We keep getting asked by smallholders and garden contractors for a petrol wood chipper that one person can wheel to the pile, feed by hand and put back in the shed. I want one in the middle of the market, so cost counts but it mustn't feel flimsy. Plan on 2,000 a year. Please use the 212 cc engine we already buy: 4.5 kW and 13 N m, governed at 3,600 rpm, rope start, magneto ignition. Its level shaft is 20 mm across and 53 mm long, with a 5 mm key and an M8 end thread, 106 mm above the feet. The feet bolt down on 162 x 76 mm. The face has four M8 holes on a 92 mm circle and a 41.28 mm pilot recess, 4 mm deep.

Most of what they cut is under 40 mm thick and should go through without a pause, but it has to take branches up to 75 mm thick and 2 m long. A branch like that, left lying in the machine on level ground, mustn't tip it. It has to pass a 650 mm garden gate, stay under 2 m long and 1.4 m high, and weigh less than 80 kg dry. The chips should go into a barrow with a 750 mm rim or out onto a heap, so let the user swing the stream up and down by 35 degrees or more without tools.

Safety matters most. From any edge of the feed opening it should be at least 850 mm to the blades. The person feeding must be able to reach a stop, and the engine must not run while the cutters are uncovered. Owners will change blades and clear jams themselves with hand tools. It lives outdoors in wet weather and sees wet, dirty wood.

**Design reasoning**

**What the branch and the engine ask for**

A green 75 mm branch 2 m long weighs about 80 N. I take 20 N per mm of cutting edge as the force to shear wood, an estimate to be tested. A cut across a throat about 100 mm wide then needs 2,000 N. The engine supplies 4,500 W, and that limits how thick a branch it can chip without slowing.

**Layout and cutting**

1. **A drum, not a disc.** A disc takes the branch roughly along its shaft, so the chips leave sideways. My chute reaches about 680 mm from the shaft and would not pass a 650 mm gate. A drum takes the branch across the shaft: hopper in front, chute behind, engine beside the housing.

2. **Drum straight on the crankshaft.** Two blades at 3,600 rpm make 120 cuts a second, so each cut gets 4,500 / 120 = 37.5 J. At 20 N/mm that shears 1,875 mm². The branch meets the drum below its axis, so the cut slants and is 1.4 times the branch's section: that allows 41 mm. A 2:1 belt would raise this to 60 mm at half the feed speed, but needs a second shaft, more bearings, pulleys, a tensioner and a guard. Most of the wood is under 40 mm, so I drive directly and accept that thick branches go in by short pushes.

3. **A 230 mm cutting circle with a 2 mm bite.** The blades stand 2 mm above the drum's shell, which stops the branch after each cut. Feed speed is 2 mm x 120 = 0.24 m/s. The pocket ahead of each blade holds the chip and works as a fan blade.

4. **A third bearing outside the drum.** Overhung on the engine, a 2,000 N cut 67 mm from its face bends the 20 mm shaft with 134 N m: 134,000 / 785 = 171 MPa, reversing every turn, before counting the keyway. A bought flange unit with a 30 mm bore in the cover carries the far end. Three bearings in line need fits: a ring centres the housing in the engine's pilot, two dowels place the cover, and the unit's spigot sits in a bored seat.

5. **Blades held by shape as well as screws.** Each O1 tool-steel blade weighs 0.30 kg at 104 mm radius. At 377 rad/s it pulls outward with 0.30 x 377² x 0.104 = 4.4 kN, or 2.2 kN for each of two M8 screws. The cut pushes it back against a 3.5 mm step, not against the screws.

6. **An anvil that can be set but must not reach the blades.** The gap is 0.75 mm. Two jack screws push the anvil's carrier and two draw screws pull it, locking each other. The blade circle is 1.52 mm away along the slide. The slots are milled after welding and stop the anvil after 0.8 mm. An M8 bolt at its thinnest, 7.76 mm, adds 0.12 mm, which leaves 1.52 - 0.8 - 0.12 = 0.60 mm. The carrier must not turn either: with one bolt 0.8 mm forward and the other 2 mm back, the anvil's corner, 24 mm beyond the bolt, would gain another 24 x 2.8 / 56 = 1.2 mm and strike. So the housing's sides guide the carrier, with 0.3 mm of play at each. Over the 57 mm between its rounded corners the anvil's corner then gains 24 x 0.6 / 57 = 0.25 mm, which leaves 0.35 mm.

**Keeping hands out and the machine upright**

7. **Hopper at 45 degrees.** At 60 degrees the loading edge would stand about 1,460 mm high, over the limit. At 30 degrees the machine grows to about 2,035 mm, also over the limit, and the branch's weight moves some 160 mm further out. The hopper's length follows from the 850 mm to the blades: 100 mm shorter, the mouth's edges would be only about 775 mm away. The throat is 96 x 102 mm inside. A slit rubber curtain closes the mouth, and a table extends its floor.

8. **Two ways to earth the magneto.** A latching button sits above the mouth. A plunger switch on the housing is held by the hopper's foot plate and closes after about 0.9 degrees of lift. Neither needs a supply. With a single contact one broken wire would disable a stop, so each has two contacts, with their own wires in a four-core cable. A cut cable still disables its stop, so the handbook has the button tried at each start. It has the plunger switch checked with a tester and the engine off, at each blade change: trying it on a running engine would bare the drum.

9. **The hopper hinges up.** Two screws release it and bare an opening 110 mm wide, enough for the 104 mm blades and anvil with the drum in place. It opens by 80 degrees, past its balance, and its flange then lies on an arm of the housing's side ring. Without that stop its handle would land on the deflector.

10. **A folded base on two wheels and a rubber foot.** With machine and branch all on the axle, 787 N acts 110 mm outside the housing notch: 87 N m on a deck 126 x 5 mm, or 165 MPa without the brace's help. A bump that doubles this gives 330 MPa, above S235's yield and only 7% below S355's, so the base is S355. The doubling is a guess, and the axle must still move further out (see the check below), which adds to the stress. So the deck has to be calculated with its brace and the moved axle, and thickened if the reserve stays so small. The wheels are 250 mm pneumatic ones for lawns.

11. **Chute and deflector.** The chute rises at 47 degrees. The deflector swings 40 degrees on two screws and is clamped by a hand lever and a wing screw.

**How 2,000 a year are made**

- Flat and folded steel: laser and press brake. This volume does not pay for press tools. Folds need inside radii of at least one thickness.
- Housing wrappers and drum shells: laser cut and rolled.
- Housing, drum, hoppers and chute: MIG welded in fixtures, then powder coated, with bearing seats, blade beds and clamped joints masked. The housing is welded round a 110 mm block where its sides guide the anvil's carrier, and gauged there before coating: 109.8 to 110.4 mm. At the widest the anvil's corner gains 24 x 1.0 / 57 = 0.42 mm, which still leaves 0.60 - 0.42 = 0.18 mm. Toward the axis that is only 0.09 mm; bearing play, run-out and the slots' tolerance still have to be set against it, and the slots shortened if it is too little.
- Drum: welded shut, then seats, keyway and blade beds are machined from one axis, and it is balanced by drill spots in the discs.
- Shaft, axle and centring ring: turned. Blades and anvil: hardened and ground. Anvil carrier: sides milled to 109.4 mm.
- Foot: moulded rubber. Curtain: die-cut rubber. Bearing cap: injection moulded in glass-filled nylon.
- Bought: engine, wheels, bearing unit, button, interlock, clamping lever, key, plugs, fasteners.

**Order of assembly**

1. Fit brace, foot, axle and wheels to the base; bolt down the engine on its plate.
2. Fit dowels, centring ring, spacer, interlock and anvil carrier to the housing; screw it to the engine's face and the link plates.
3. Screw the blades to the drum, lay in the key, slide the drum on and tighten the centre bolt.
4. Fit cover, bearing unit and cap.
5. Pass the anvil in through the inlet and set the gap.
6. Hinge on the lower hopper; add the upper hopper and the table.
7. Fit chute and deflector, wire the button and every switch and test them.

**Check against the brief**

- Engine interfaces: met; feet, face, pilot, key and end thread are used as they are.
- Gate 650 mm: met, 573 mm over the axle ends.
- Under 2 m long and 1.4 m high: met, 1,845 and 1,285 mm.
- Under 80 kg: met, 72.1 kg dry.
- Wheeled by one person: about 64 N m / 0.66 m = 97 N on the table's grips lifts the foot, and more once the axle is moved as below; to be tried on grass.
- 40 mm without a pause: 41 mm by calculation, too close on an estimated force; to be tested. If the force proves higher, the drum needs the belt.
- 75 mm branches: they pass the throat, but continuous feeding is missed above about 41 mm. The user must hold them back.
- 2 m branch left in the machine: missed if it catches well short of the drum. I estimate the centre of mass 90 mm inside the axle, giving 64 N m against the branch's 51 N m. That is with its end at the drum: caught 0.23 m short of it, it pulls with 80 x 0.23 x 0.71 = 13 N m more, and the machine is about to tip. The axle must move toward the hopper; how far follows from weighing. A hopper 100 mm shorter would give about 10 N m more, but miss the 850 mm. A branch of 2.2 m already pulls with 88 N x 0.71 m = 62 N m, so anything over 2 m must be held.
- 850 mm to the blades: met by calculation, to be measured on the first sample. It is about 1,230 mm from the table's edge. The mouth's sides are nearest, where they rise above the table's: 978 mm up the feed and 91 mm above the drum's axis. That is sqrt(978² + 91²) - 115 = 867 mm from the blade circle and 166 - 52 = 114 mm to the side of it, together sqrt(867² + 114²) = 875 mm.
- Stop within reach: met, about half a metre from the table's edge. Its pressing force is to be tested.
- No running uncovered: missed. Lifting the hopper cuts the ignition, as long as the cable is whole, but the drum coasts on while the hopper opens. The cover, the chute and the upper hopper need tools but have no switch. Each of these needs one, and its place and wiring have to be worked out. One hopper screw must also work a switch at its first turns and hold the hopper until the drum stands; its length follows from the run-down, to be measured.
- Blades and jams with hand tools: met, with hex keys through the 110 mm opening. The two hopper screws come loose in the hand and can be lost, so they must be made captive; how has to be worked out together with the longer screw.
- 750 mm barrow: the rim fits under the deflector, whose lowest point is about 845 mm up. At its lowest the stream points only 13 degrees below level, so where the chips land is to be tested. For a heap it points up to 27 degrees above level.
- 35 degree swing without tools: met, 40 degrees.
- Wet outdoor use: coated or plated steel and a sealed bearing; to be tested. Blades and anvil are bare and need oil.
- Mid-market cost: not costed; parts, welding and coating must be priced before release.

Other weak spots: the wheels have no brake, so the machine needs level ground; whether it must come with chocks is still to be asked of the buyer. A 26 mm ledge above the outlet may collect chips; if wet ones stick there, it needs a sloping plate. I estimate the chute's first natural frequency at 54 to 90 Hz, and the engine runs at 60 Hz, so the chute needs a stay or a stiffer section, and the first samples need a vibration test. The base's 8 mm bends are tight for 5 mm S355, so its blank is cut with them across the rolling direction.

The model that follows doesn't have the switches on cover, chute and upper hopper, the hopper screw with its switch, the captive screws or the moved axle yet. Each of them protects the user, so please hold back its release until all are in.

design.py (build123d, millimetres) builds the pieces and their assembly, and ends with product, the parts list, where each made piece names the folder of its shop programs. Its other words: bodies: what moves as one, the first standing still; joins: how the copies of a body hold; joints: a tree, each at 0 in the pose drawn; after: joints that move first; holds_by: the pair that keeps a setting, or hand, or load; flexible: thin and springy; stops: copies that meet at the end of a range; followers: pushed along until they touch; cables: drawn only; order: each copy with the way it comes from, and how far; show: about six seconds of the product at work; comes_out: pulls right out; carries: the load of its use; yearly: how many are made in a year; spec: the ratings, loads, sizes and flows of such a product; turn: leaves its place by turning. Part 1 of 3:

FILE: design.py
"""Petrol drum wood chipper. The drum turns about y, above the origin; the hopper is at -x, the chute at +x."""
from math import asin, atan, atan2, copysign, cos, degrees, hypot, radians, sin, sqrt, tan

from build123d import *


SHEET, THROAT_T, PLATE, HEAVY = 1.5, 2, 4, 6  # stock thicknesses
SHEET_R = 3  # inside radius of a bend in sheet
M4_CLEAR, M5_CLEAR, M6_CLEAR, M8_CLEAR, M10_CLEAR = 4.5, 5.5, 6.6, 9, 11
WELD_GAP = 0.3

# Base
BASE_Y, BASE_Z, BASE_W, BASE_T, BASE_R = 87, 232, 212, 5, 8
BASE_FRONT, BASE_REAR, LEG_ANGLE, LEG_SHOULDER = -123, 164, 63, 42
NOTCH_W, ARM_W = 164, 145  # room for the housing; width of the rear leg and foot
FOOT_X, FOOT_W, FOOT_H, FOOT_PITCH, FOOT_SINK = 288, 30, 20, 110, 10
BRACE_W, BRACE_PITCH, BRACE_TAB = 54, 30, 21
BRACE_FRONT, BRACE_REAR = 105, 213  # its bolts, down each leg
WHEEL_D, WHEEL_W, RIM_D, HUB_L, TRACK, TREADS = 250, 82, 104, 75, 460, 14
AXLE_D, JOURNAL_D, STUD_D, STUD_L, AXLE_PITCH = 20, 16, 12, 19, 184
AXLE_TAP = 12
SLEEVE_D, SLEEVE_BORE, SLEEVE_L, SLEEVE_SPAN = 26, 20.4, 40, 300

# Engine: 212 cm3, 20 mm keyed shaft, four M8 on a 92 mm circle, feet 162 x 76
CRANK_D, CRANK_L, CRANK_H, FACE_PCD, FACE_D, ENGINE_FOOT = 20, 53, 106, 92, 124, 15
KEY, KEY_L = 5, 40
PILOT_D, PILOT_DEEP = 41.28, 4  # recess round the shaft, SAE J609 flange A
ENGINE_BOLTS = [(x, y) for x in (-66, 96) for y in (37, 113)]
BED_T, BED_X, BED_W = 8, (-80, 120), 126  # plate under the engine
LINK_W = 28
LINKS = {"long": ((-66, -112), (-130, 5)), "short": ((100, -112), (115, -45))}  # foot and bolt, from the drum's axis

# Housing
INSIDE, WRAP_R, SIDE_R, BACK_R, OPENING_R, COVER_T = 110, 120, 141, 130, 118, 5
INLET_T, COVER_GAP = 12, 2  # the cover stands clear of the outlet flange
RING_SEAT, RING_BORE, RING_TIGHT, RING_PLAY = 40, 24, 0.05, 0.03  # a ring centres the housing on the engine's pilot
PIN_D, PIN_L, PIN_OUT, PIN_FIT, PINS = 6, 10, 3, 0.02, [(166, 188), (166, 337)]  # dowels: tight in the side ring, free in the cover
PIN_SLOT_L, PIN_SLOT_W = 8, 6.05  # the second dowel lies in a slot of the cover that points at the first, width +-0.02
FEED_ANGLE, OUTLET_ANGLE = 135, 30
WRAP_IN, WRAP_OUT = 37, 18  # where the upper wrapper leaves its circle
RIM_SCREWS = [(132, 17), (132, 73), (132, 127), (182, 182), (132, 228), (132, 297), (180, 343)]  # radius, angle
HINGE_AT, KNUCKLE_D, KNUCKLE_BORE, KNUCKLE_L, HINGE_W, HINGE_D = (145, 42), 20, 10.4, 18, 104, 10
LATCH_PITCH, LATCH_AT = 82, -131
OUTLET_TOP, OUTLET_BOTTOM, OUTLET_PITCH, OUTLET_ROWS = 3, -150, 70, (-12, -135)
# FC206 flange unit: bore 30, flange 125, spigot 80, four bolts on a 100 mm circle
UNIT_BORE, UNIT_D, UNIT_SPIGOT, UNIT_PCD, UNIT_BOSS, UNIT_H, UNIT_TURN = 30, 125, 80, 100, 14, 22.4, 75
CAP_D, CAP_H, CAP_WALL, CAP_FLANGE, CAP_DRAFT = 67, 44, 2.5, 3, 2.5

# Drum and anvil
CUT_R, BITE, DRUM_W, DISC_SPAN, DRUM_TURN = 115, 2, 100, 88, 20  # the blades stand one bite above the shell
BALANCE_D, BALANCE_DEEP, BALANCE_R, BALANCE_ANGLES = 12, 1, 95, (-25, -15)
SEAT_H, SEAT_T, SEAT_W, SEAT_FRONT, SEAT_STEP, POCKET_H, POCKET_R = 100, 15, 62, -28, 3.5, 65, 8
BLADE_L, BLADE_W, BLADE_T, BLADE_BEVEL, BLADE_HEEL, BLADE_PITCH, BLADE_HOLE = 104, 55, 7.6, 37, 1, 56, 30
HUB_D, HUB_END, SHOULDER, SHAFT_END, BOLT_SEAT = 44, -53, 56, 102, 66  # along the shaft, toward the cover
PULLER_D, PULLER_L, CENTRE_D = 16, 28, 18  # an M16 bolt, run in against the slackened centre bolt, draws the drum off
JOURNAL, LEAD_IN, VENT_D, VENT_AT = UNIT_BORE - 0.01, 1.5, 3, 20  # bearing seat h7
BOLT_SINK, CHIP_D, CHIP_W, KEYWAY_W, KEYWAY_TO = 14, 27, 4, KEY + 0.05, 12.8  # for the engine's 5 mm key, width D10
ANVIL_W, ANVIL_T, ANVIL_BEVEL, ANVIL_HOLE, ANVIL_GAP = 66, BLADE_T, 80, 48, 0.75
ANVIL_BACK, ANVIL_FORWARD = 2, 0.8  # its travel, which ends short of the blades
ADJUSTER_W, ADJUSTER_T, ADJUSTER_HOLE = 63, 12, 30
ADJUSTER_PLAY = 0.3  # at each side, where the housing guides it
JACK_PITCH, JACK_L, DRAW_PITCH, DRAW_TAP, DRAW_HEAD, DRAW_SINK = 44, 16, 80, 18, 11, 6.5  # jack screws push, draw screws pull, and each locks the other

# Hoppers: stations along the feed from the drum's axis, heights square to it
THROAT_FLOOR, FLOOR, JOINT_AT, MOUTH_AT = -100, -98.5, 338, 986
THROAT, WAIST, MOUTH = (100, 104), (168, 169), (335, 353)  # outside width, height
JOINT_STEP = 0.5  # each wall steps outward into the flanges and again behind them, so that no edge faces the branch
FLANGE, FLANGE_R, FLANGE_SPAN, FLANGE_PITCH = 230, 20, 202, 134
HANDLE_D, HANDLE_WALL, HANDLE_W, HANDLE_R, HANDLE_FOOT, HANDLE_TOP = 30, 2, 360, 60, -113, 318
LIP, SEAM_H, ROOF_L = 10, 14, 650
TABLE_LAP, TABLE_L, TABLE_H, TABLE_TIP, TABLE_LIP, TABLE_BOLTS = 10, 364, 188, 9, 17, (-30, 67)
GRIP_D, GRIP_WALL, GRIP_L, GRIP_AT = 20, 1.5, 180, 165
BUSH_D, BUSH_WALL = 10, 1.5  # keep the table's screws from crushing the handle
TABLE_PLAY = 1.5  # between the table's floor and each leg; its sides spring onto the bushes, which stand so far proud
HANDLE_PLUG, GRIP_PLUG = (4, 13), (3, 11)  # head and depth of the tube plugs
CURTAIN_T, CURTAIN_EDGE, CURTAIN_TOP, SLIT_TOP, SLIT_PITCH, SLIT_W = 3, 220, 10, 82, 66, 3
BAR_T, BAR_H, RAIL_T, RAIL_H, BAR_PITCH, BAR_HOLES = 3, 36, 5, 50, 94, 33
BOX_W, BOX_H, BOX_L, BOX_HEEL, BOX_OUT, BOX_TILT = 54, 44, 58, 75, 33, 10
LID_FOOT, LID_PITCH, GLAND_D, GLAND_AT = 20, 36, 12, 26  # the button box's lid
BUTTON_D, BUTTON_HOLE, BUTTON_RISE, BUTTON_TRAVEL, BUTTON_DEEP = 22, 22.3, 39, 5, 47  # 22 mm panel button
BLOCK_W, BLOCK_L, WIRE_AT = 10, 38, -39  # its contact blocks and their wire entries

# Interlock and wiring
SWITCH_L, SWITCH_W, SWITCH_T, SWITCH_PITCH, SWITCH_HOLE, PLUNGER_D = 42, 30, 16, 20, -14, 7
SWITCH_AT, PLUNGER_FREE, PLUNGER_TRAVEL, PLUNGER_PRESSED = -52, 10, 5, 3.5  # it switches 2 from free
CABLE_D, CORE_D, GROMMET_D = 6, 1.8, 12  # four cores in a rubber sheath
CLIP_W, CLIP_T, CLIP_HOLE, CLIP_END, ROOF_CLIPS = 10, 1.2, 11, 16, (340, 60)

# Chute and deflector
CHUTE_ANGLE, CHUTE_W, CHUTE_L, CHUTE_TOP, CHUTE_DEEP, CHUTE_TIP = 47, 100, 751, -58.5, 61, 41
TAB_W, TABS = 8, (100, 595)  # the floor's tabs lie in notches of the sides
PIVOT_DROP, CLAMP_R, CLINCH_HOLE = 14, 25, 8.7
HOOD_ANGLE, HOOD_PLAY, HOOD_BACK, HOOD_FRONT, HOOD_DEEP, HOOD_LIP, SLOT_ARC = 12, 0.5, 12, 126, 58, 18, 140
HOOD_SWING, HOPPER_SWING = (-15, 25), (0, 80)  # the hood turns the stream by 20 to 60 degrees
REST_FROM, REST_L, REST_W = 40, 170, 40  # the side ring's arm under the open hopper's flange, measured from the hinge

# ISO fasteners by thread: across flats, head or nut height
FLATS = {4: 7, 5: 8, 6: 10, 8: 13, 10: 16, 12: 18}
HEX_H, NUT_H = {6: 4, 8: 5.3}, {4: 3.2, 6: 5.2, 8: 6.8, 10: 8.4, 12: 10.8}
COLLAR_H = {4: 1.8, 6: 1.8, 8: 2.4, 10: 3, 12: 3.6}  # a lock nut's nylon collar
BUTTON_HEAD = {4: 7.6, 5: 9.5, 6: 10.5, 8: 14, 10: 17.5}
WASHERS = {4: (4.3, 9, 0.8), 6: (6.4, 12, 1.6), 8: (8.4, 16, 1.6), 10: (10.5, 20, 2), 12: (13, 24, 2.5)}
LOCK_WASHER = (8.1, 12.7, 2)  # DIN 7980 M8, under the centre bolt
THICK_WASHER = (6.4, 17, 3)  # DIN 7349 M6
SINK_D = 17.9  # ISO 10642 M8

UP = (Align.CENTER, Align.CENTER, Align.MIN)
DOWN = (Align.CENTER, Align.CENTER, Align.MAX)
FLIP = Rot(180, 0, 0)


def polar(radius, angle):
    return radius * cos(radians(angle)), radius * sin(radians(angle))


def pair(pitch, y=0):
    return [(-pitch / 2, y), (pitch / 2, y)]


# Sizes that follow from those above
BEND = SHEET_R + SHEET
AXIS_Z = BASE_Z + BED_T + CRANK_H
HOUSING_W = INSIDE + 2 * HEAVY
ENGINE_Y = HOUSING_W / 2 + HEAVY
COVER_FACE = HOUSING_W / 2 + COVER_T
SETBACK = (BASE_R + BASE_T) * tan(radians(LEG_ANGLE / 2))
AXLE_AT = (BASE_Z - WHEEL_D / 2 + SLEEVE_D / 2 * cos(radians(LEG_ANGLE))) / sin(radians(LEG_ANGLE))
AXLE_L = TRACK + HUB_L + 2 * STUD_L
DISC_R = CUT_R - BITE - PLATE
TIP_X = -sqrt(CUT_R**2 - (SEAT_H + BLADE_T) ** 2)
POCKET_END = -sqrt(DISC_R**2 - POCKET_H**2)
SHELL_FROM = -degrees(asin(POCKET_H / DISC_R))
SHELL_TO = 90 - degrees(asin((SEAT_FRONT + SEAT_W) / DISC_R))
SEAT_FOOT, SEAT_BAND = SEAT_H + SEAT_STEP - SEAT_T, TIP_X + BLADE_W - SEAT_FRONT
ANVIL_SEAT = ADJUSTER_T - WRAP_R
ANVIL_EDGE = sqrt((CUT_R + ANVIL_GAP) ** 2 - (ANVIL_SEAT + ANVIL_T) ** 2)
ADJUSTER_BACK = SIDE_R - ANVIL_BACK - JACK_L - ANVIL_EDGE
INLET_AT = SIDE_R - INLET_T
INLET_TOP = HINGE_AT[1] - sqrt((KNUCKLE_D / 2) ** 2 - (HINGE_AT[0] - SIDE_R) ** 2)
THROAT_AT, WAIST_AT = SIDE_R + HEAVY, JOINT_AT + PLATE
JOINT = (WAIST[0] - 2 * SHEET + 2 * JOINT_STEP, WAIST[1] - SHEET + 2 * JOINT_STEP)  # the flanges' opening
LOWER_WAIST = (JOINT[0] + 2 * JOINT_STEP + 2 * THROAT_T, JOINT[1] + 2 * JOINT_STEP + THROAT_T)
LOWER_L = JOINT_AT - PLATE - THROAT_AT - 0.94  # the floor's corner reaches the flange
UPPER_L = MOUTH_AT - sqrt((HANDLE_D / 2) ** 2 - ((HANDLE_W - MOUTH[0]) / 2) ** 2) - WAIST_AT
FLANGE_MID = FLOOR + (WAIST[1] + SHEET) / 2
TABLE_W, BUSH_L = HANDLE_W - HANDLE_D - 2 * TABLE_PLAY, HANDLE_D + TABLE_PLAY
TABLE_KNEE = TABLE_LAP + HANDLE_D / 2 + 1
LOWER_FLARE = degrees(atan((LOWER_WAIST[0] - THROAT[0]) / 2 / LOWER_L))
UPPER_FLARE = degrees(atan((MOUTH[0] - WAIST[0]) / 2 / UPPER_L))
LOWER_SLOPE = degrees(atan((LOWER_WAIST[1] - THROAT[1]) / LOWER_L))
UPPER_SLOPE = degrees(atan((MOUTH[1] - WAIST[1]) / UPPER_L))
BOX_SOLE = (BOX_HEEL - BOX_OUT) / cos(radians(BOX_TILT))
BOX_BACK = Vector(BOX_HEEL - BOX_L, BOX_H + BOX_SOLE * sin(radians(BOX_TILT)))
LID_ANGLE = degrees(atan2(BOX_BACK.Y, BOX_BACK.X)) - BOX_TILT
LID_SETBACK = BEND * tan(radians(LID_ANGLE / 2))
PLUNGER_OUT = PLUNGER_FREE - PLUNGER_PRESSED
CHUTE_LEAN = CHUTE_ANGLE - OUTLET_ANGLE
CHUTE_HEEL = -CHUTE_DEEP * tan(radians(CHUTE_LEAN))
CHUTE_TAPER = degrees(atan((CHUTE_DEEP - CHUTE_TIP) / (CHUTE_L - CHUTE_HEEL)))
HOOD_W = CHUTE_W + 2 * (HOOD_PLAY + SHEET)

FACE_HOLES = [polar(FACE_PCD / 2, 45 + 90 * k) for k in range(4)]
UNIT_HOLES = [polar(UNIT_PCD / 2, UNIT_TURN + 90 * k) for k in range(4)]
RIM_HOLES = [polar(*screw) for screw in RIM_SCREWS]
PIN_HOLES = [polar(*pin) for pin in PINS]
PIN_LINE = degrees(atan2(PIN_HOLES[1][1] - PIN_HOLES[0][1], PIN_HOLES[1][0] - PIN_HOLES[0][0]))
BALANCE_HOLES = [polar(BALANCE_R, angle + half) for half in (0, 180) for angle in BALANCE_ANGLES]
LINK_HOLES = [bolt for _, bolt in LINKS.values()]
LATCH_HOLES = pair(LATCH_PITCH, LATCH_AT)
JACK_HOLES, DRAW_HOLES = [pair(pitch, ANVIL_SEAT - ADJUSTER_T / 2) for pitch in (JACK_PITCH, DRAW_PITCH)]
OUTLET_HOLES = [hole for row in OUTLET_ROWS for hole in pair(OUTLET_PITCH, row)]
FLANGE_HOLES = pair(FLANGE_PITCH, -FLANGE_SPAN / 2) + pair(FLANGE_SPAN) + pair(FLANGE_PITCH, FLANGE_SPAN / 2)
CURTAIN_HOLES = pair(BAR_PITCH, -BAR_HOLES) + pair(3 * BAR_PITCH, -BAR_HOLES)
BLADE_HOLES = pair(BLADE_PITCH, BLADE_HOLE)
SEAT_HOLES = pair(BLADE_PITCH, TIP_X + BLADE_HOLE - SEAT_FRONT)
ANVIL_HOLES, ADJUSTER_HOLES = pair(BLADE_PITCH, ANVIL_HOLE), pair(BLADE_PITCH, ADJUSTER_HOLE)
SWITCH_HOLES = [(SWITCH_HOLE, y) for y, _ in pair(SWITCH_PITCH)]
LID_HOLES = [(-LID_FOOT + 8, y) for y, _ in pair(LID_PITCH)]

# Frames
GRUBS = [Rot(Z=angle) * Pos(UNIT_BORE / 2 + 5, 0, 27.2) * Rot(Y=90) for angle in (0, 120)]  # in the bearing's inner ring
BASE = Pos(0, BASE_Y, BASE_Z)
FRONT_LEG = Pos(BASE_FRONT, 0) * Rot(Z=90) * Rot(X=-LEG_ANGLE)  # on the base: y down the leg, z out of it
REAR_LEG = Pos(BASE_REAR, 0) * Rot(Z=-90) * Rot(X=-LEG_ANGLE)
AXLE = BASE * FRONT_LEG * Pos(0, AXLE_AT, SLEEVE_D / 2) * Rot(Y=90)
BRACE_ENDS = [(leg * Pos(0, bolts - BRACE_TAB, -BASE_T)).position for leg, bolts in ((FRONT_LEG, BRACE_FRONT), (REAR_LEG, BRACE_REAR))]
BRACE_L = (BRACE_ENDS[1] - BRACE_ENDS[0]).length
BRACE_SLOPE = degrees(asin((BRACE_ENDS[0].Z - BRACE_ENDS[1].Z) / BRACE_L))
ENGINE = Pos(0, ENGINE_Y, AXIS_Z)
HOUSING = Pos(0, 0, AXIS_Z) * Rot(X=90)  # z toward the cover
FEED = HOUSING * Rot(Z=FEED_ANGLE) * Rot(X=90)  # x up the hopper, z toward its roof
ACROSS = Plane.YZ.location  # a plate square to x
OUTLET = Pos(0, 0, AXIS_Z) * Rot(Y=-OUTLET_ANGLE)
ANVIL = FEED * Pos(ANVIL_EDGE, 0, ANVIL_SEAT) * Rot(Z=-90)
HINGE = FEED * Pos(HINGE_AT[0], 0, HINGE_AT[1]) * Rot(X=-90)
ROOF = FEED * Pos(WAIST_AT, 0, FLOOR + WAIST[1]) * Rot(Y=-UPPER_SLOPE)
LOWER_ROOF = FEED * Pos(THROAT_AT, 0, THROAT_FLOOR + THROAT[1]) * Rot(Y=-LOWER_SLOPE)
SWITCH = FEED * Pos(SIDE_R - PLUNGER_OUT, -HOUSING_W / 2, SWITCH_AT) * Rot(X=90)  # on the back plate, x toward the hopper
CLIPS = [*[ROOF * Pos(x, 0, SHEET) for x in ROOF_CLIPS], LOWER_ROOF * Pos(115, -15, THROAT_T) * Rot(Z=25), SWITCH * Pos(-10, 38)]
CLIP_SCREWS = [clip * Pos(0, CLIP_HOLE) for clip in CLIPS]
SWITCH_SCREWS = [SWITCH * Pos(hole) for hole in SWITCH_HOLES]
LID = ROOF * Pos(ROOF_L - 2 - BOX_SOLE - LID_SETBACK, 0, SHEET)
LID_SCREWS = [LID * Pos(hole) for hole in LID_HOLES]
GLAND = LID * Pos(LID_SETBACK, 0) * Rot(Y=-LID_ANGLE) * Pos(GLAND_AT, 0, SHEET)
GROMMET = FEED * ACROSS * Pos(0, FLANGE_MID + FLANGE_SPAN / 2, JOINT_AT)
RAIL_AT = ROOF_L - 1
RAIL = Plane((ROOF * Pos(RAIL_AT, 0)).position, x_dir=(0, -1, 0), z_dir=(-1, 0, 0)).location  # hangs plumb
BUTTON = ROOF * Pos(ROOF_L - 2, 0, SHEET) * Rot(Y=BOX_TILT) * Pos(BOX_OUT, 0, BOX_H / 2) * ACROSS
TABLE = FEED * Pos(MOUTH_AT - TABLE_LAP, 0, FLOOR + SHEET)
CURTAIN_L = int((TABLE.inverse() * RAIL * Pos(0, 0, RAIL_T + CURTAIN_T)).position.Z / sin(radians(FEED_ANGLE)))  # down to the hopper's floor
TABLE_RIM = Pos(TABLE_L, TABLE_TIP) * Rot(Z=-degrees(atan((TABLE_H - TABLE_TIP) / (TABLE_L - TABLE_KNEE))))  # in the table's side
CHUTE = OUTLET * Pos(SIDE_R + 2 * HEAVY, 0, CHUTE_TOP) * Rot(Y=-CHUTE_LEAN)
CHUTE_FLOOR = Pos(CHUTE_HEEL, 0, -CHUTE_DEEP) * Rot(Y=-CHUTE_TAPER)  # in the chute
PIVOT = CHUTE * Pos(CHUTE_L, 0, -PIVOT_DROP)


def bend(wall, start, end, angle, thick, radius=SHEET_R):
    """Adds a bend to a wall's edge; the metal lies to the right of start-end.
    A positive angle folds up. Returns the next wall's plane: origin in the middle of the edge, y away from it."""
    edge = Vector(end) - Vector(start)
    frame = wall.location * Pos(Vector(start) + edge / 2) * Rot(Z=degrees(atan2(edge.Y, edge.X)))
    lift = radius + thick if angle > 0 else -radius
    with BuildPart() as corner:
        with BuildSketch(Plane.XZ):
            Rectangle(edge.length, thick, align=(Align.CENTER, Align.MIN))
        revolve(axis=Axis((0, 0, lift), (copysign(1, angle), 0, 0)), revolution_arc=abs(angle))
    add(frame * corner.part)
    return Plane(frame * Pos(0, 0, lift) * Rot(X=angle) * Pos(0, 0, -lift))


def tab(wall, width, length, thick, corner=0):
    """Adds a plain flange after a bend."""
    with BuildSketch() as outline:
        Rectangle(width, length, align=(Align.CENTER, Align.MIN))
        if corner:
            fillet(outline.vertices().group_by(Axis.Y)[-1], corner)
    extrude(wall * outline.sketch, thick)


def band(width, low, high, corner=0, mode=Mode.ADD):
    """A rectangle about the y axis, from low to high."""
    with Locations((0, (low + high) / 2)):
        RectangleRounded(width, high - low, corner, mode=mode) if corner else Rectangle(width, high - low, mode=mode)


def symmetric(*points):
    """A polygon about the y axis, from the corners of its right half, upward."""
    Polygon(*points, *[(-x, y) for x, y in reversed(points)], align=None)


def holes(points, diameter):
    with Locations(*points):
        Circle(diameter / 2, mode=Mode.SUBTRACT)


def spots(frame, places):
    """Where places lie in the plane of a frame."""
    return [tuple((frame.inverse() * place).position)[:2] for place in places]


def tube(diameter, wall, length):
    with BuildPart() as piece:
        Cylinder(diameter / 2, length)
        Hole(diameter / 2 - wall)
    return piece.part

# Base and running gear

def make_base():
    half, front, rear = BASE_W / 2, BASE_FRONT + SETBACK, BASE_REAR - SETBACK
    top = Plane.XY.offset(-BASE_T)
    knee, axle = LEG_SHOULDER - SETBACK, AXLE_AT - SETBACK
    heel = (BASE_Z - FOOT_H - BASE_T) / sin(radians(LEG_ANGLE)) - SETBACK - BASE_R * tan(radians(LEG_ANGLE / 2))
    with BuildPart() as base:
        with BuildSketch(top):
            with Locations((front, 0)):
                Rectangle(rear - front, BASE_W, align=(Align.MIN, Align.CENTER))
            band(NOTCH_W, -BASE_W, ENGINE_Y - BASE_Y, 8, Mode.SUBTRACT)
            holes([(x, y + ENGINE_Y - BASE_Y) for x, y in ENGINE_BOLTS], M8_CLEAR)
        extrude(amount=BASE_T)
        with BuildSketch(bend(top, (front, -half), (front, half), -LEG_ANGLE, BASE_T, BASE_R)):
            symmetric((half, 0), (half, knee), (SLEEVE_SPAN / 2, axle - 5), (SLEEVE_SPAN / 2, axle + 18))
            holes(pair(BRACE_PITCH, BRACE_FRONT - SETBACK) + pair(AXLE_PITCH, axle), M8_CLEAR)
        extrude(amount=BASE_T)
        leg = bend(top, (rear, half), (rear, -half), -LEG_ANGLE, BASE_T, BASE_R)
        with BuildSketch(leg):
            symmetric((half, 0), (half, knee - 5), (ARM_W / 2, knee + 24), (ARM_W / 2, heel))
            holes(pair(BRACE_PITCH, BRACE_REAR - SETBACK), M8_CLEAR)
        extrude(amount=BASE_T)
        sole = bend(leg, *pair(ARM_W, heel), LEG_ANGLE, BASE_T, BASE_R)
        tab(sole, ARM_W, FOOT_X + FOOT_W / 2 - sole.origin.X, BASE_T, 3)
        with BuildSketch(sole):
            with Locations(*pair(FOOT_PITCH, FOOT_X - sole.origin.X)):
                Circle(M6_CLEAR / 2)
        extrude(amount=BASE_T, mode=Mode.SUBTRACT)
    return base.part

def make_brace():
    flat, half = Plane.XY.offset(-PLATE), BRACE_W / 2
    angles = LEG_ANGLE + BRACE_SLOPE, LEG_ANGLE - BRACE_SLOPE
    backs = [2 * PLATE * tan(radians(angle / 2)) for angle in angles]
    front, rear = backs[0], BRACE_L - backs[1]
    with BuildPart() as brace:
        with BuildSketch(flat):
            Polygon((front, -half), (rear, -half), (rear, half), (front, half), align=None)
        extrude(amount=PLATE)
        for x, side, angle, back in zip((front, rear), (half, -half), angles, backs):
            with BuildSketch(bend(flat, (x, -side), (x, side), -angle, PLATE, PLATE)):
                band(BRACE_W, 0, BRACE_TAB - back + 12)
                holes(pair(BRACE_PITCH, BRACE_TAB - back), M8_CLEAR)
            extrude(amount=PLATE)
    return brace.part


def make_foot():
    with BuildPart() as foot:
        with BuildSketch():
            RectangleRounded(FOOT_W, ARM_W, 2)
        extrude(amount=FOOT_H)
        with Locations(*[Pos(0, y) * FLIP for y, _ in pair(FOOT_PITCH)]):
            CounterBoreHole(M6_CLEAR / 2, 9, FOOT_SINK)
    return foot.part


def make_axle_sleeve():
    return tube(SLEEVE_D, (SLEEVE_D - SLEEVE_BORE) / 2, SLEEVE_L)


def axle_end():
    """Radius and distance from the middle at each corner of the axle's outline."""
    end, hub, stud = AXLE_L / 2, (TRACK - HUB_L) / 2, (TRACK + HUB_L) / 2 - 0.5
    journal = JOURNAL_D / 2 - 0.025
    return [(STUD_D / 2 - 1.5, end), (STUD_D / 2, end - 1.5), (STUD_D / 2, stud), (journal - 0.5, stud), (journal, stud - 0.5), (journal, hub), (AXLE_D / 2, hub)]


def make_axle():
    with BuildPart() as axle:
        with BuildSketch(Plane.XZ):
            Polygon((0, 0), (AXLE_D / 2, 0), *reversed(axle_end()), (0, AXLE_L / 2), align=None)
        revolve(axis=Axis.Z)
        with Locations(Pos(AXLE_D / 2, 0, AXLE_PITCH / 2) * Rot(Y=90)):
            Hole(4, AXLE_TAP)  # M8
            Hole(3.4, AXLE_TAP + 3)
        mirror(about=Plane.XY)
    return axle.part


def make_tyre():
    pitch, inner = 360 / TREADS, RIM_D / 2 - 12

    def section(radius, width, corner, start):
        with BuildSketch(Plane.XZ) as outline:
            with Locations(((radius + inner) / 2, 0)):
                RectangleRounded(radius - inner, width, corner)
            Rectangle(2 * start, 2 * width, mode=Mode.SUBTRACT)
        return outline.sketch

    tread = section(WHEEL_D / 2, WHEEL_W + 2, 33, WHEEL_D / 2 - 20)
    with BuildPart() as lugs:
        revolve(tread, Axis.Z, 0.42 * pitch)
        with Locations(Rot(Z=0.21 * pitch) * Pos(WHEEL_D / 2, 0)):
            Box(20, 40, 12, mode=Mode.SUBTRACT)  # a pair of blocks
        revolve(Rot(Z=0.49 * pitch) * tread, Axis.Z, 0.44 * pitch)
        with Locations(*[Rot(Z=k * pitch) * Pos(WHEEL_D / 2, 0, z) for k in (0.62, 0.8) for z in (-30, -10, 10, 30)]):
            Box(34, 5.5, 15, mode=Mode.SUBTRACT)  # a bar with pockets
    with BuildPart() as tyre:
        revolve(section(WHEEL_D / 2 - 3, WHEEL_W - 2, 31, RIM_D / 2), Axis.Z)
        with PolarLocations(0, TREADS):
            add(lugs.part)
    return tyre.part


def make_rim():
    r, hub = RIM_D / 2, HUB_L / 2 - 1
    with BuildPart() as rim:
        with BuildSketch(Plane.XZ):
            Polygon((13, 0), (r, 0), (r, 35.5), (r + 3, 36.5), (r + 3, 38), (r - 3, 37), (r - 4, 27), (r - 8, 25), (r - 9, 14), (r - 13, 12),
                    (r - 14, 3), (30, 3), (27, 7), (17, 7), (17, hub), (13, hub), align=None)
        revolve(axis=Axis.Z)
        mirror(about=Plane.XY)
    return rim.part


def make_wheel_bearings():
    return tube(25.9, (25.9 - JOURNAL_D) / 2, HUB_L)


# Engine, a bought unit

def block(x, y, z, mode=Mode.ADD):
    """A box between the given limits."""
    with Locations((x[0], y[0], z[0])):
        Box(x[1] - x[0], y[1] - y[0], z[1] - z[0], align=Align.MIN, mode=mode)


def crowned(length, width, height):
    """A cover with round corners, an arched and chamfered top, and a seam round it."""
    with BuildPart() as cover:
        with BuildSketch():
            RectangleRounded(length, width, 15)
        extrude(amount=height)
        with Locations((0, 0, height - 260)):
            Cylinder(259.9, 2 * width, rotation=(90, 0, 0), mode=Mode.INTERSECT)
        chamfer(cover.faces().sort_by(Axis.Z)[-1].edges(), 9)
        with BuildSketch(Plane.XY.offset(height - 34)):
            RectangleRounded(length + 2, width + 2, 16)
        extrude(amount=2)
    return cover.part


def make_engine():
    bore = Plane((0, 58, 0), x_dir=(0, 1, 0), z_dir=(cos(radians(25)), 0, sin(radians(25))))
    with BuildPart() as engine:
        block((-75, 75), (7, 127), (-92, 78))  # crankcase
        fillet(engine.edges().filter_by(Axis.Y), 18)
        block((-80, -50), (0, 130), (-92, -50), Mode.SUBTRACT)
        block((-77, 107), (25, 125), (-CRANK_H, ENGINE_FOOT - CRANK_H))  # feet
        with Locations(*[(x, y, ENGINE_FOOT - CRANK_H) for x, y in ENGINE_BOLTS]):
            Cylinder(M8_CLEAR / 2, ENGINE_FOOT, align=DOWN, mode=Mode.SUBTRACT)
        with Locations(bore.location):
            Cylinder(42, 160, align=UP)
            with Locations(*[(0, 0, 84 + 8 * k) for k in range(9)]):
                Box(104, 104, 2.5)  # cooling fins
            with Locations((0, 0, 170)):
                Box(100, 92, 30)  # head
            with Locations((0, 0, 200)):
                Box(90, 70, 30)  # valve cover
        with Locations((150, 16, 75), (150, 130, 75)):
            Sphere(18)
            Cylinder(16, 48, align=UP)  # exhaust and inlet elbows
        block((130, 170), (105, 175), (80, 110))  # carburettor
        for x in (-55, 35):
            block((x, x + 20), (30, 110), (70, 112))  # tank brackets
        with Locations(Rot(X=-90)):
            Cylinder(FACE_D / 2, 8, align=UP)
            Cylinder(CRANK_D / 2 + 0.05, 30, align=UP, mode=Mode.SUBTRACT)
            Cylinder(PILOT_D / 2, PILOT_DEEP, align=UP, mode=Mode.SUBTRACT)
            with Locations(*FACE_HOLES):
                Cylinder(4, 18, align=UP, mode=Mode.SUBTRACT)
        with Locations(Pos(-65, 40, -25) * Rot(Y=-60)):
            Cylinder(12, 35, align=UP)  # oil filler
    return engine.part


def make_fan_shroud():
    with BuildPart() as shroud:
        with BuildSketch(Plane.XZ.offset(-127)):
            Circle(100)
            Rectangle(128, 104, rotation=25, align=(Align.MIN, Align.CENTER))
        extrude(amount=-66)
        fillet(shroud.faces().sort_by(Axis.Y)[-1].edges(), 10)
        with Locations(*[Pos(0, y) * Rot(X=-90) for y in (127, 166)]):
            Cylinder(101.5, 3, align=UP)  # rim and seam
        with Locations(Pos(0, 193) * Rot(X=-90)):
            Cylinder(86, 3, align=UP)
            Cone(78, 66, 26, align=UP)  # recoil starter
            with PolarLocations(42, 12):
                with Locations((0, 0, 26)):
                    Box(26, 7, 10, mode=Mode.SUBTRACT)
        with Locations(Pos(0, 206) * Rot(Y=-55)):
            Cylinder(7, 104, align=UP)
            with Locations((0, 0, 104)):
                Cylinder(8, 64, rotation=(0, 90, 0))  # starter grip
        block((-100, -80), (140, 170), (25, 55))  # pad for the engine's switch
    return shroud.part


def make_engine_switch():
    with BuildPart() as switch:  # the engine's own; its terminals are the magneto's and earth
        block((-108, -100), (142, 168), (27, 53))
        with Locations(Pos(-108, 155, 45) * Rot(Y=-90)):
            Cylinder(7, 2, align=UP)
            Box(13, 3, 8, align=UP)
    return switch.part


def make_fuel_tank():
    with BuildPart() as tank:
        with BuildSketch(Plane.XY.offset(112)):
            with Locations((-17, 110)):
                RectangleRounded(220, 196, 24)
        extrude(amount=102)
        fillet(tank.faces().sort_by(Axis.Z)[-1].edges(), 22)
        for z, grow, thick in ((131, 5, 4), (135, 1.5, 19)):  # seam and skirt
            with BuildSketch(Plane.XY.offset(z)):
                with Locations((-17, 110)):
                    RectangleRounded(220 + 2 * grow, 196 + 2 * grow, 24 + grow)
            extrude(amount=thick)
        with Locations((-25, 115, 214)):
            Cylinder(32, 16, align=UP)  # filler cap
        with Locations((54, 42, 200)):
            Cylinder(22, 18, align=UP)  # vent valve
            Cylinder(15, 24, align=UP)
            with Locations(Pos(0, 0, 22) * Rot(X=-90)):
                Cylinder(4.5, 40, align=UP)
        with BuildSketch(Plane.XY.offset(224)):
            with Locations((54, 42)):
                RegularPolygon(13, 6)
        extrude(amount=5)
    return tank.part


def make_silencer():
    with BuildPart() as silencer:
        block((122, 218), (-22, 54), (123, 183))
        fillet(silencer.edges(), 16)
        with Locations(Pos(210, 26, 148) * Rot(Y=90)):
            Cylinder(11, 42, align=UP)  # outlet
            Cylinder(9, 42, align=UP, mode=Mode.SUBTRACT)
    return silencer.part


def make_heat_shield():
    with BuildPart() as shield:
        with Locations((176, 14, 123)):
            add(crowned(128, 104, 80))
        with BuildSketch(Plane.XY.offset(123)):
            with Locations((176, 14)):
                RectangleRounded(126, 102, 14)
        extrude(amount=60, mode=Mode.SUBTRACT)
        block((180, 204), (-38, -37), (118, 123))  # tab
        for k in range(8):
            block((130, 222), (-39, -35), (127 + 5.2 * k, 130 + 5.2 * k), Mode.SUBTRACT)  # louvres
        with Locations((147, 28, 193), (198, 6, 193)):
            Cone(15, 21, 10, align=UP, mode=Mode.SUBTRACT)  # dimples with its screws
            Cylinder(5, 4, align=UP)
        with Locations(Pos(240, 26, 148) * Rot(Y=90)):
            Cylinder(14, 10, mode=Mode.SUBTRACT)
    return shield.part


def make_air_cleaner():
    with BuildPart() as cleaner:
        with Locations((172, 163, 123)):
            add(crowned(120, 94, 85))
        with BuildSketch(Plane.XY.offset(155)):  # seam of lid and tray
            with Locations((172, 163)):
                RectangleRounded(123, 97, 16.5)
        extrude(amount=4)
        with Locations((172, 163, 198)):
            Cone(17, 21, 10, align=UP, mode=Mode.SUBTRACT)
            Cylinder(5, 9, align=UP)  # wing nut
            Box(20, 2.5, 8, rotation=(0, 0, 45), align=UP)
    return cleaner.part


def make_crankshaft():
    with BuildPart() as shaft:
        with Locations((0, 0, -29)):
            Cylinder(CRANK_D / 2 - 0.02, CRANK_L + 29, align=UP)
        chamfer(shaft.edges().group_by(Axis.Z)[-1], 1)
        block(((CRANK_D - KEY) / 2, CRANK_D), (-KEY / 2, KEY / 2), (CRANK_L - KEY_L, CRANK_L), Mode.SUBTRACT)
        with Locations((0, 0, CRANK_L)):
            Hole(4, 25)
    return shaft.part


def make_key():
    with BuildPart() as key:
        Box(KEY, KEY, KEY_L, align=UP)
    return key.part


def make_engine_plate():
    with BuildPart() as plate:
        with BuildSketch() as outline:
            with Locations((BED_X[0], 0)):
                Rectangle(BED_X[1] - BED_X[0], BED_W, align=Align.MIN)
            fillet(outline.vertices().group_by(Axis.Y)[-1], 12)
            holes(ENGINE_BOLTS, M8_CLEAR)
        extrude(amount=BED_T)
    return plate.part


def link(foot, bolt):
    with BuildPart() as plate:
        with BuildSketch():
            with Locations(bolt):
                Circle(LINK_W / 2)
            side = (Vector(bolt) - Vector(foot)).normalized().cross(Vector(0, 0, LINK_W / 2))
            Polygon((foot[0] - LINK_W / 2, foot[1]), (foot[0] + LINK_W / 2, foot[1]), Vector(bolt) + side, Vector(bolt) - side, align=None)
            holes([bolt], 9)  # play for the welded bed
        extrude(amount=HEAVY)
    return plate.part


def make_long_link():
    return link(*LINKS["long"])


def make_short_link():
    return link(*LINKS["short"])


def make_washer_plate():
    with BuildPart() as plate:
        with BuildSketch():
            Circle(FACE_D / 2)
            holes([(0, 0)], PILOT_D + WELD_GAP)
            holes(FACE_HOLES, M8_CLEAR)
        extrude(amount=HEAVY)
    return plate.part


def make_centring_ring():
    with BuildPart() as ring:
        Cylinder((RING_SEAT + RING_TIGHT) / 2, HEAVY - 0.5, align=UP)
        Cylinder((PILOT_D - RING_PLAY) / 2, HEAVY + PILOT_DEEP - 0.5, align=DOWN)
        chamfer(ring.edges().group_by(Axis.Z)[0] + ring.edges().group_by(Axis.Z)[-1], 0.5)
        Hole(RING_BORE / 2)
    return ring.part


# Housing

def side_outline():
    with BuildSketch() as side:
        Circle(SIDE_R)
        for angle in (FEED_ANGLE, OUTLET_ANGLE - 90):
            Rectangle(SIDE_R, SIDE_R, rotation=angle, align=Align.MIN)
        fillet(side.vertices().sort_by_distance((0, 0, 0))[-2:], 4)
    return side.sketch


def make_back_plate():
    with BuildPart() as plate:
        with BuildSketch():
            Circle(BACK_R)
            Polygon((0, 0), polar(BACK_R, -39), (SIDE_R, -32), (SIDE_R, SIDE_R), polar(BACK_R, 94), rotation=FEED_ANGLE, align=None)
            Polygon((0, 0), polar(BACK_R, -94), (SIDE_R, -SIDE_R), (SIDE_R, 0), polar(BACK_R, 22), rotation=OUTLET_ANGLE, align=None)
            holes([(0, 0)], RING_SEAT)
            holes(FACE_HOLES, M8_CLEAR)
            holes(LINK_HOLES, 6)
            holes(spots(HOUSING, SWITCH_SCREWS + CLIP_SCREWS[-1:]), 4)
        extrude(amount=HEAVY)
    return plate.part


def make_side_ring():
    with BuildPart() as ring:
        with BuildSketch():
            add(side_outline())
            with Locations(Rot(Z=FEED_ANGLE) * Pos(HINGE_AT[0], -HINGE_AT[1]) * Rot(Z=-HOPPER_SWING[1]) * Pos(REST_FROM, HINGE_AT[1] - FLANGE_MID - FLANGE / 2)):
                RectangleRounded(REST_L, REST_W, 8, align=(Align.MIN, Align.MAX))  # the open hopper rests on it
            holes([(0, 0)], 2 * OPENING_R)
            holes(RIM_HOLES, 6)
            holes(PIN_HOLES, PIN_D - PIN_FIT)
        extrude(amount=HEAVY)
    return ring.part


def make_cover():
    with BuildPart() as cover:
        with BuildSketch():
            add(side_outline())
            with Locations(Rot(Z=OUTLET_ANGLE) * Pos(SIDE_R, 0)):
                Rectangle(2 * COVER_GAP, 2 * SIDE_R, mode=Mode.SUBTRACT)
            holes([(0, 0)], UNIT_SPIGOT)
            holes(RIM_HOLES, M6_CLEAR)
            holes(UNIT_HOLES, M10_CLEAR)
        extrude(amount=COVER_T)
        with BuildSketch():
            with Locations(PIN_HOLES[0]):
                Circle((PIN_D + PIN_FIT) / 2)
            with Locations(PIN_HOLES[1]):
                SlotOverall(PIN_SLOT_L, PIN_SLOT_W, rotation=PIN_LINE)
        extrude(amount=PIN_OUT + 1, mode=Mode.SUBTRACT)
    return cover.part


def rolled(radius, start, end, width, lead=0, tail=0):
    """A plate rolled about z to this inside radius, between two angles, with straight ends."""
    with BuildPart() as plate:
        with BuildSketch(Plane.XZ.rotated((0, 0, start))):
            with Locations((radius, 0)):
                Rectangle(PLATE, width, align=(Align.MIN, Align.CENTER))
        revolve(axis=Axis.Z, revolution_arc=end - start)
        for angle, length, side in ((start, lead, Align.MAX), (end, tail, Align.MIN)):
            if length:
                with Locations(Rot(Z=angle) * Pos(radius, 0)):
                    Box(PLATE, length, width, align=(Align.MIN, side, Align.CENTER))
    return plate.part


def make_lower_wrapper():
    with BuildPart() as wrapper:
        add(rolled(WRAP_R, FEED_ANGLE + 90, OUTLET_ANGLE + 270, INSIDE, INLET_AT, SIDE_R))
        with BuildSketch(Plane(HOUSING.inverse() * ANVIL)):
            with Locations(*pair(BLADE_PITCH, ADJUSTER_HOLE + (ANVIL_BACK - ANVIL_FORWARD) / 2)):
                SlotOverall(8 + ANVIL_BACK + ANVIL_FORWARD, M8_CLEAR, rotation=90)  # for the adjuster's M8 bolts
        extrude(amount=-ADJUSTER_T - PLATE, mode=Mode.SUBTRACT)
    return wrapper.part


def make_upper_wrapper():
    lead = (SIDE_R - (WRAP_R + PLATE) * cos(radians(WRAP_OUT))) / sin(radians(WRAP_OUT))
    tail = INLET_AT * sin(radians(WRAP_IN)) - INLET_TOP * cos(radians(WRAP_IN))
    return rolled(WRAP_R, OUTLET_ANGLE + WRAP_OUT, FEED_ANGLE - WRAP_IN, INSIDE, lead, tail)


def make_inlet_plate():
    """The inlet's sill. Above it the housing is open to its full width, so that blades and anvil come out there."""
    with BuildPart() as plate:
        with BuildSketch():
            band(INSIDE, -SIDE_R, THROAT_FLOOR - 1)
            holes(LATCH_HOLES + JACK_HOLES, 8)
        extrude(amount=INLET_T)
        with Locations(*[(x, y, INLET_T) for x, y in DRAW_HOLES]):
            CounterBoreHole(M6_CLEAR / 2, DRAW_HEAD / 2, DRAW_SINK)
    return plate.part


def make_hinge_bar():
    radius, angle = RIM_SCREWS[2]
    with BuildPart() as bar:
        with BuildSketch():
            band(INSIDE, THROAT_FLOOR + THROAT[1] + 1, INLET_TOP)
            band(HINGE_W - 2 * KNUCKLE_L, INLET_TOP - 1, INLET_TOP, mode=Mode.SUBTRACT)  # clears the hopper's knuckles
            holes([(INSIDE / 2, polar(radius, FEED_ANGLE - angle)[1])], 12)  # clears the tap for a cover screw
        extrude(amount=INLET_T)
    return bar.part


def outlet_flange(hole):
    with BuildPart() as flange:
        with BuildSketch():
            band(2 * COVER_FACE, OUTLET_BOTTOM, OUTLET_TOP, 4)
            band(CHUTE_W - 2 * SHEET, -WRAP_R - 0.5, CHUTE_TOP - SHEET, 2, Mode.SUBTRACT)
            holes(OUTLET_HOLES, hole)
        extrude(amount=HEAVY)
    return flange.part


def make_outlet_flange():
    return outlet_flange(6)


def make_knuckle():
    return tube(KNUCKLE_D, (KNUCKLE_D - KNUCKLE_BORE) / 2, KNUCKLE_L)


def make_tapped_knuckle():
    return tube(KNUCKLE_D, (KNUCKLE_D - HINGE_D) / 2, KNUCKLE_L)  # takes the hinge bolt's thread


def make_bearing_housing():
    with BuildPart() as housing:
        Cylinder(UNIT_D / 2, 9, align=UP)
        fillet(housing.edges().group_by(Axis.Z)[-1], 2)
        Cylinder(UNIT_SPIGOT / 2 - 0.015, 8, align=DOWN)  # h8
        Cone(41, 38, UNIT_H, align=UP)
        with Locations(*UNIT_HOLES):
            Cylinder(12, UNIT_BOSS, align=UP)
            Hole(6)
        with Locations(Rot(Z=UNIT_TURN + 135) * Pos(0, 0, 14) * Rot(Y=90)):
            Cylinder(3.5, 54, align=UP)  # grease nipple
        Hole(19.9)
        with Locations((0, 0, UNIT_H)):
            Hole(29, 3)
    return housing.part


def make_bearing_ring():
    with BuildPart() as ring:
        with Locations((0, 0, -5.9)):
            Cylinder(19.85, 38.1, align=UP)
        Hole(UNIT_BORE / 2)
        with Locations(*GRUBS):
            Hole(3, 6)
    return ring.part


def dome(wall):
    with BuildPart() as body:
        Cone(CAP_D / 2 - wall, CAP_D / 2 - wall - (CAP_H - wall) * tan(radians(CAP_DRAFT)), CAP_H - wall, align=UP)
        fillet(body.edges().group_by(Axis.Z)[-1], 12 - wall)
    return body.part


def make_bearing_cap():
    with BuildPart() as cap:
        with BuildSketch() as flange:
            Circle(CAP_D / 2 + 7)
            with Locations(*UNIT_HOLES):
                Circle(12)
            fillet(flange.vertices().filter_by(lambda v: abs(hypot(v.X, v.Y) - CAP_D / 2 - 7) < 0.01 and abs(v.Y) > 0.01), 4)
            holes(UNIT_HOLES, M10_CLEAR)
        extrude(amount=CAP_FLANGE)
        add(dome(0))
        add(dome(CAP_WALL), mode=Mode.SUBTRACT)
    return cap.part

# Drum and anvil

def make_drum_shaft():
    floor = CRANK_L - ENGINE_Y
    with BuildPart() as shaft:
        with Locations((0, 0, HUB_END)):
            Cylinder(HUB_D / 2, SHOULDER - HUB_END, align=UP)
        Cylinder(JOURNAL / 2, SHAFT_END, align=UP)
        chamfer(shaft.edges().group_by(Axis.Z)[0] + shaft.edges().group_by(Axis.Z)[-1], 1)
        with Locations((0, 0, SHAFT_END)):
            CounterBoreHole(M8_CLEAR / 2, BOLT_SINK / 2, SHAFT_END - BOLT_SEAT)
            CounterSinkHole(PULLER_D / 2, CENTRE_D / 2, PULLER_L, counter_sink_angle=60)  # the mouth takes the lathe's centre
        with Locations((0, 0, HUB_END)):
            Cone(CRANK_D / 2 + LEAD_IN, CRANK_D / 2, LEAD_IN, align=UP, mode=Mode.SUBTRACT)
        with Locations(Pos(0, 0, VENT_AT) * Rot(Y=90)):
            Cylinder(VENT_D / 2, HUB_D, align=UP, mode=Mode.SUBTRACT)  # vents the welded drum, away from the chips
        with Locations((0, 0, floor)):
            Cylinder(CRANK_D / 2, floor - HUB_END, align=DOWN, mode=Mode.SUBTRACT)
            Cylinder(CHIP_D / 2, CHIP_W, align=DOWN, mode=Mode.SUBTRACT)  # run-out for the keyway
        block((0, KEYWAY_TO), (-KEYWAY_W / 2, KEYWAY_W / 2), (HUB_END, floor), Mode.SUBTRACT)
    return shaft.part

def drum_disc(outside):
    with BuildPart() as disc:
        with BuildSketch():
            Circle(DISC_R)
            with PolarLocations(0, 2):
                with Locations((SEAT_FRONT, SEAT_FOOT)):
                    Rectangle(SEAT_W + WELD_GAP, DISC_R, align=Align.MIN, mode=Mode.SUBTRACT)
                with Locations((SEAT_FRONT + PLATE, POCKET_H - PLATE)):
                    RectangleRounded(DISC_R, DISC_R, POCKET_R + PLATE, align=(Align.MAX, Align.MIN), mode=Mode.SUBTRACT)
            holes([(0, 0)], HUB_D + WELD_GAP)
        extrude(amount=HEAVY)
        # Drill spots, as many and where the balancing machine asks; drawn in balance
        with Locations(*[Pos(x, y, outside) * Rot(X=0 if outside else 180) * Pos(0, 0, -BALANCE_DEEP) for x, y in BALANCE_HOLES]):
            Cylinder(BALANCE_D / 2, BALANCE_DEEP, align=UP, mode=Mode.SUBTRACT)
            Cone(0, BALANCE_D / 2, 0.3 * BALANCE_D, align=DOWN, mode=Mode.SUBTRACT)
    return disc.part


def make_drum_disc():
    return drum_disc(HEAVY)


def make_back_disc():
    return drum_disc(0)


def make_drum_shell():
    return rolled(DISC_R, SHELL_FROM, SHELL_TO, DRUM_W)


def make_drum_pocket():
    floor = SEAT_FRONT - POCKET_R - POCKET_END
    with BuildPart() as pocket:
        tab(Plane.XY, DRUM_W, floor, PLATE)
        tab(bend(Plane.XY, *pair(DRUM_W, floor), 90, PLATE, POCKET_R), DRUM_W, SEAT_FOOT - POCKET_H - POCKET_R, PLATE)
    return pocket.part


def make_blade_seat():
    with BuildPart() as seat:
        with BuildSketch():
            band(DRUM_W, 0, SEAT_W)
            holes(SEAT_HOLES, 8)
        extrude(amount=SEAT_T)
        block((-DRUM_W, DRUM_W), (0, SEAT_BAND), (SEAT_T - SEAT_STEP, SEAT_T), Mode.SUBTRACT)  # the blade's bed; the step behind it takes the cut
    return seat.part


def knife(width, thick, bevel, screws):
    """The edge lies along x in the top face, with the bevel under it."""
    with BuildPart() as piece:
        with BuildSketch(Plane.YZ):
            Polygon((0, thick), (thick / tan(radians(bevel)), 0), (width - BLADE_HEEL, 0), (width, BLADE_HEEL), (width, thick), align=None)
        extrude(amount=BLADE_L / 2, both=True)
        with Locations(*[(x, y, thick) for x, y in screws]):
            CounterSinkHole(M8_CLEAR / 2, SINK_D / 2, counter_sink_angle=90)
    return piece.part


def make_blade():
    return knife(BLADE_W, BLADE_T, BLADE_BEVEL, BLADE_HOLES)


def make_anvil():
    return knife(ANVIL_W, ANVIL_T, ANVIL_BEVEL, ANVIL_HOLES)


def make_anvil_adjuster():
    with BuildPart() as adjuster:
        with BuildSketch():
            band(INSIDE - 2 * ADJUSTER_PLAY, ADJUSTER_BACK - ADJUSTER_W, ADJUSTER_BACK, 3)
            holes(ANVIL_HOLES + ADJUSTER_HOLES, 8)
        extrude(amount=ADJUSTER_T)
        with Locations(*[Pos(x, ADJUSTER_BACK, ADJUSTER_T / 2) * Rot(X=-90) for x, _ in DRAW_HOLES]):
            Hole(3, DRAW_TAP)  # M6, for the draw screws
            Hole(2.5, DRAW_TAP + 3)
    return adjuster.part


# Hoppers and table

def trough(length, flare, width, low, high, thick):
    """A floor that flares from this width, with its sides folded up; also the station of its wide end."""
    outer = SHEET_R + thick
    start = Vector(outer * sin(radians(flare)), width / 2 - outer * cos(radians(flare)))
    end, half = start + Vector(length, length * tan(radians(flare))), length / cos(radians(flare)) / 2
    with BuildPart() as piece:
        with BuildSketch():
            Polygon((start.X, 0), (end.X, 0), end, start, align=None)
        extrude(amount=thick)
        with BuildSketch(bend(Plane.XY, start, end, 90, thick)):
            Polygon((-half, 0), (half, 0), (half, high - outer), (-half, low - outer), align=None)
        extrude(amount=thick)
        mirror(about=Plane.XZ)
    return piece.part, end.X


def make_lower_trough():
    return trough(LOWER_L, LOWER_FLARE, THROAT[0], THROAT[1], LOWER_WAIST[1], THROAT_T)[0]


def make_upper_floor():
    tray, end = trough(UPPER_L - 3, UPPER_FLARE, WAIST[0] + 2 * SHEET / cos(radians(UPPER_FLARE)), SEAM_H, SEAM_H, SHEET)
    half, edge = TABLE_W / 2 - 3, MOUTH_AT + HANDLE_D / 2 - WAIST_AT - SHEET_R
    with BuildPart() as floor:
        add(tray)
        block((end, edge), (-half, half), (0, SHEET))
        with BuildSketch(bend(Plane.XY, (edge, half), (edge, -half), -90, SHEET)):
            band(2 * half, 0, LIP)
            band(HANDLE_W + 4, 1.5, LIP)  # the lip ends on the handle's legs
        extrude(amount=SHEET)
    return floor.part


def make_upper_side():
    length = UPPER_L / cos(radians(UPPER_FLARE))
    with BuildPart() as side:
        with BuildSketch():
            Polygon((0, BEND), (length, BEND), (length, MOUTH[1]), (0, WAIST[1]), align=None)
        extrude(amount=SHEET)
    return side.part


def roof(length, slope, narrow, wide, end, thick, screws):
    """The plate on a trough's sloping edges; also its half width at the end."""
    start = thick * tan(radians(slope))
    near, far = [(narrow[0] + (wide[0] - narrow[0]) * x * cos(radians(slope)) / length) / 2 for x in (start, end)]
    with BuildPart() as plate:
        with BuildSketch():
            Polygon((start, -near), (end, -far), (end, far), (start, near), align=None)
            holes(screws, M4_CLEAR)
        extrude(amount=thick)
    return plate.part, far


def make_lower_roof():
    end = (JOINT_AT - PLATE - THROAT_AT) / cos(radians(LOWER_SLOPE))
    return roof(LOWER_L, LOWER_SLOPE, THROAT, LOWER_WAIST, end, THROAT_T, spots(LOWER_ROOF, CLIP_SCREWS[2:3]))[0]


def make_upper_roof():
    plate, half = roof(UPPER_L, UPPER_SLOPE, WAIST, MOUTH, ROOF_L, SHEET, spots(ROOF, CLIP_SCREWS[:2] + LID_SCREWS))
    notch = BOX_W / 2 + 3
    with BuildPart() as piece:
        add(plate)
        block((ROOF_L - 2, ROOF_L), (-notch, notch), (0, SHEET), Mode.SUBTRACT)
        for start, end in ((half, notch), (-notch, -half)):
            tab(bend(Plane.XY, (ROOF_L, start), (ROOF_L, end), 90, SHEET), half - notch, LIP, SHEET, 4)
    return piece.part


def make_foot_plate():
    top = HINGE_AT[1] - KNUCKLE_D / 2
    with BuildPart() as plate:
        with BuildSketch():
            band(HOUSING_W, 2 - SIDE_R, top - 2, 3)
            band(HINGE_W - 2 * KNUCKLE_L - 1, 0, top)  # carries the knuckles
            with Locations((-HOUSING_W / 2, SWITCH_AT)):
                RectangleRounded(2 * SWITCH_T, SWITCH_W, 4)  # ear that presses the interlock's plunger
            band(THROAT[0] - 2 * THROAT_T, THROAT_FLOOR + THROAT_T, THROAT_FLOOR + THROAT[1], 3, Mode.SUBTRACT)
            with Locations(*pair(LATCH_PITCH, -SIDE_R)):
                SlotCenterToCenter(34, M8_CLEAR, rotation=90, mode=Mode.SUBTRACT)  # open slots for the two screws
        extrude(amount=HEAVY)
    return plate.part


def make_hopper_flange():
    with BuildPart() as flange:
        with BuildSketch():
            RectangleRounded(FLANGE, FLANGE, FLANGE_R)
            RectangleRounded(*JOINT, 2, mode=Mode.SUBTRACT)
            holes(FLANGE_HOLES, M8_CLEAR)
            holes([(0, FLANGE_SPAN / 2)], GROMMET_D)
        extrude(amount=PLATE)
    return flange.part


def make_handle():
    half = HANDLE_W / 2
    with BuildPart() as handle:
        with BuildLine() as path:
            FilletPolyline((-half, HANDLE_FOOT), (-half, HANDLE_TOP), (half, HANDLE_TOP), (half, HANDLE_FOOT), radius=HANDLE_R)
        with BuildSketch(Plane((-half, HANDLE_FOOT), z_dir=(0, 1, 0))):
            Circle(HANDLE_D / 2)
            holes([(0, 0)], HANDLE_D - 2 * HANDLE_WALL)
        sweep(path=path.line)
        with Locations(*[Pos(0, y) * Rot(Y=90) for y in TABLE_BOLTS]):
            Cylinder(BUSH_D / 2 + 0.1, 2 * HANDLE_W, mode=Mode.SUBTRACT)
    return handle.part


def make_bush():
    return tube(BUSH_D, BUSH_WALL, BUSH_L)


def plug(diameter, wall, head, deep):
    with BuildPart() as piece:
        Cylinder(diameter / 2, head, align=UP)
        fillet(piece.edges().group_by(Axis.Z)[-1], 0.4 * head)
        Cylinder(diameter / 2 - wall - 1.2, deep, align=DOWN)
        with Locations(*[(0, 0, -deep * k / 5) for k in range(1, 5)]):
            Cylinder(diameter / 2 - wall, 0.9)  # ribs: 1 to 2 larger when free, drawn as they lie in the tube
        Cylinder(diameter / 2 - wall - 2.6, deep, align=DOWN, mode=Mode.SUBTRACT)
    return piece.part


def clear_half(drop):
    """Half the width inside the hopper, so far below the top of the curtain rail."""
    along = RAIL_AT * cos(radians(UPPER_SLOPE)) - drop * sin(radians(FEED_ANGLE))
    return (WAIST[0] + (MOUTH[0] - WAIST[0]) * along / UPPER_L) / 2 - SHEET
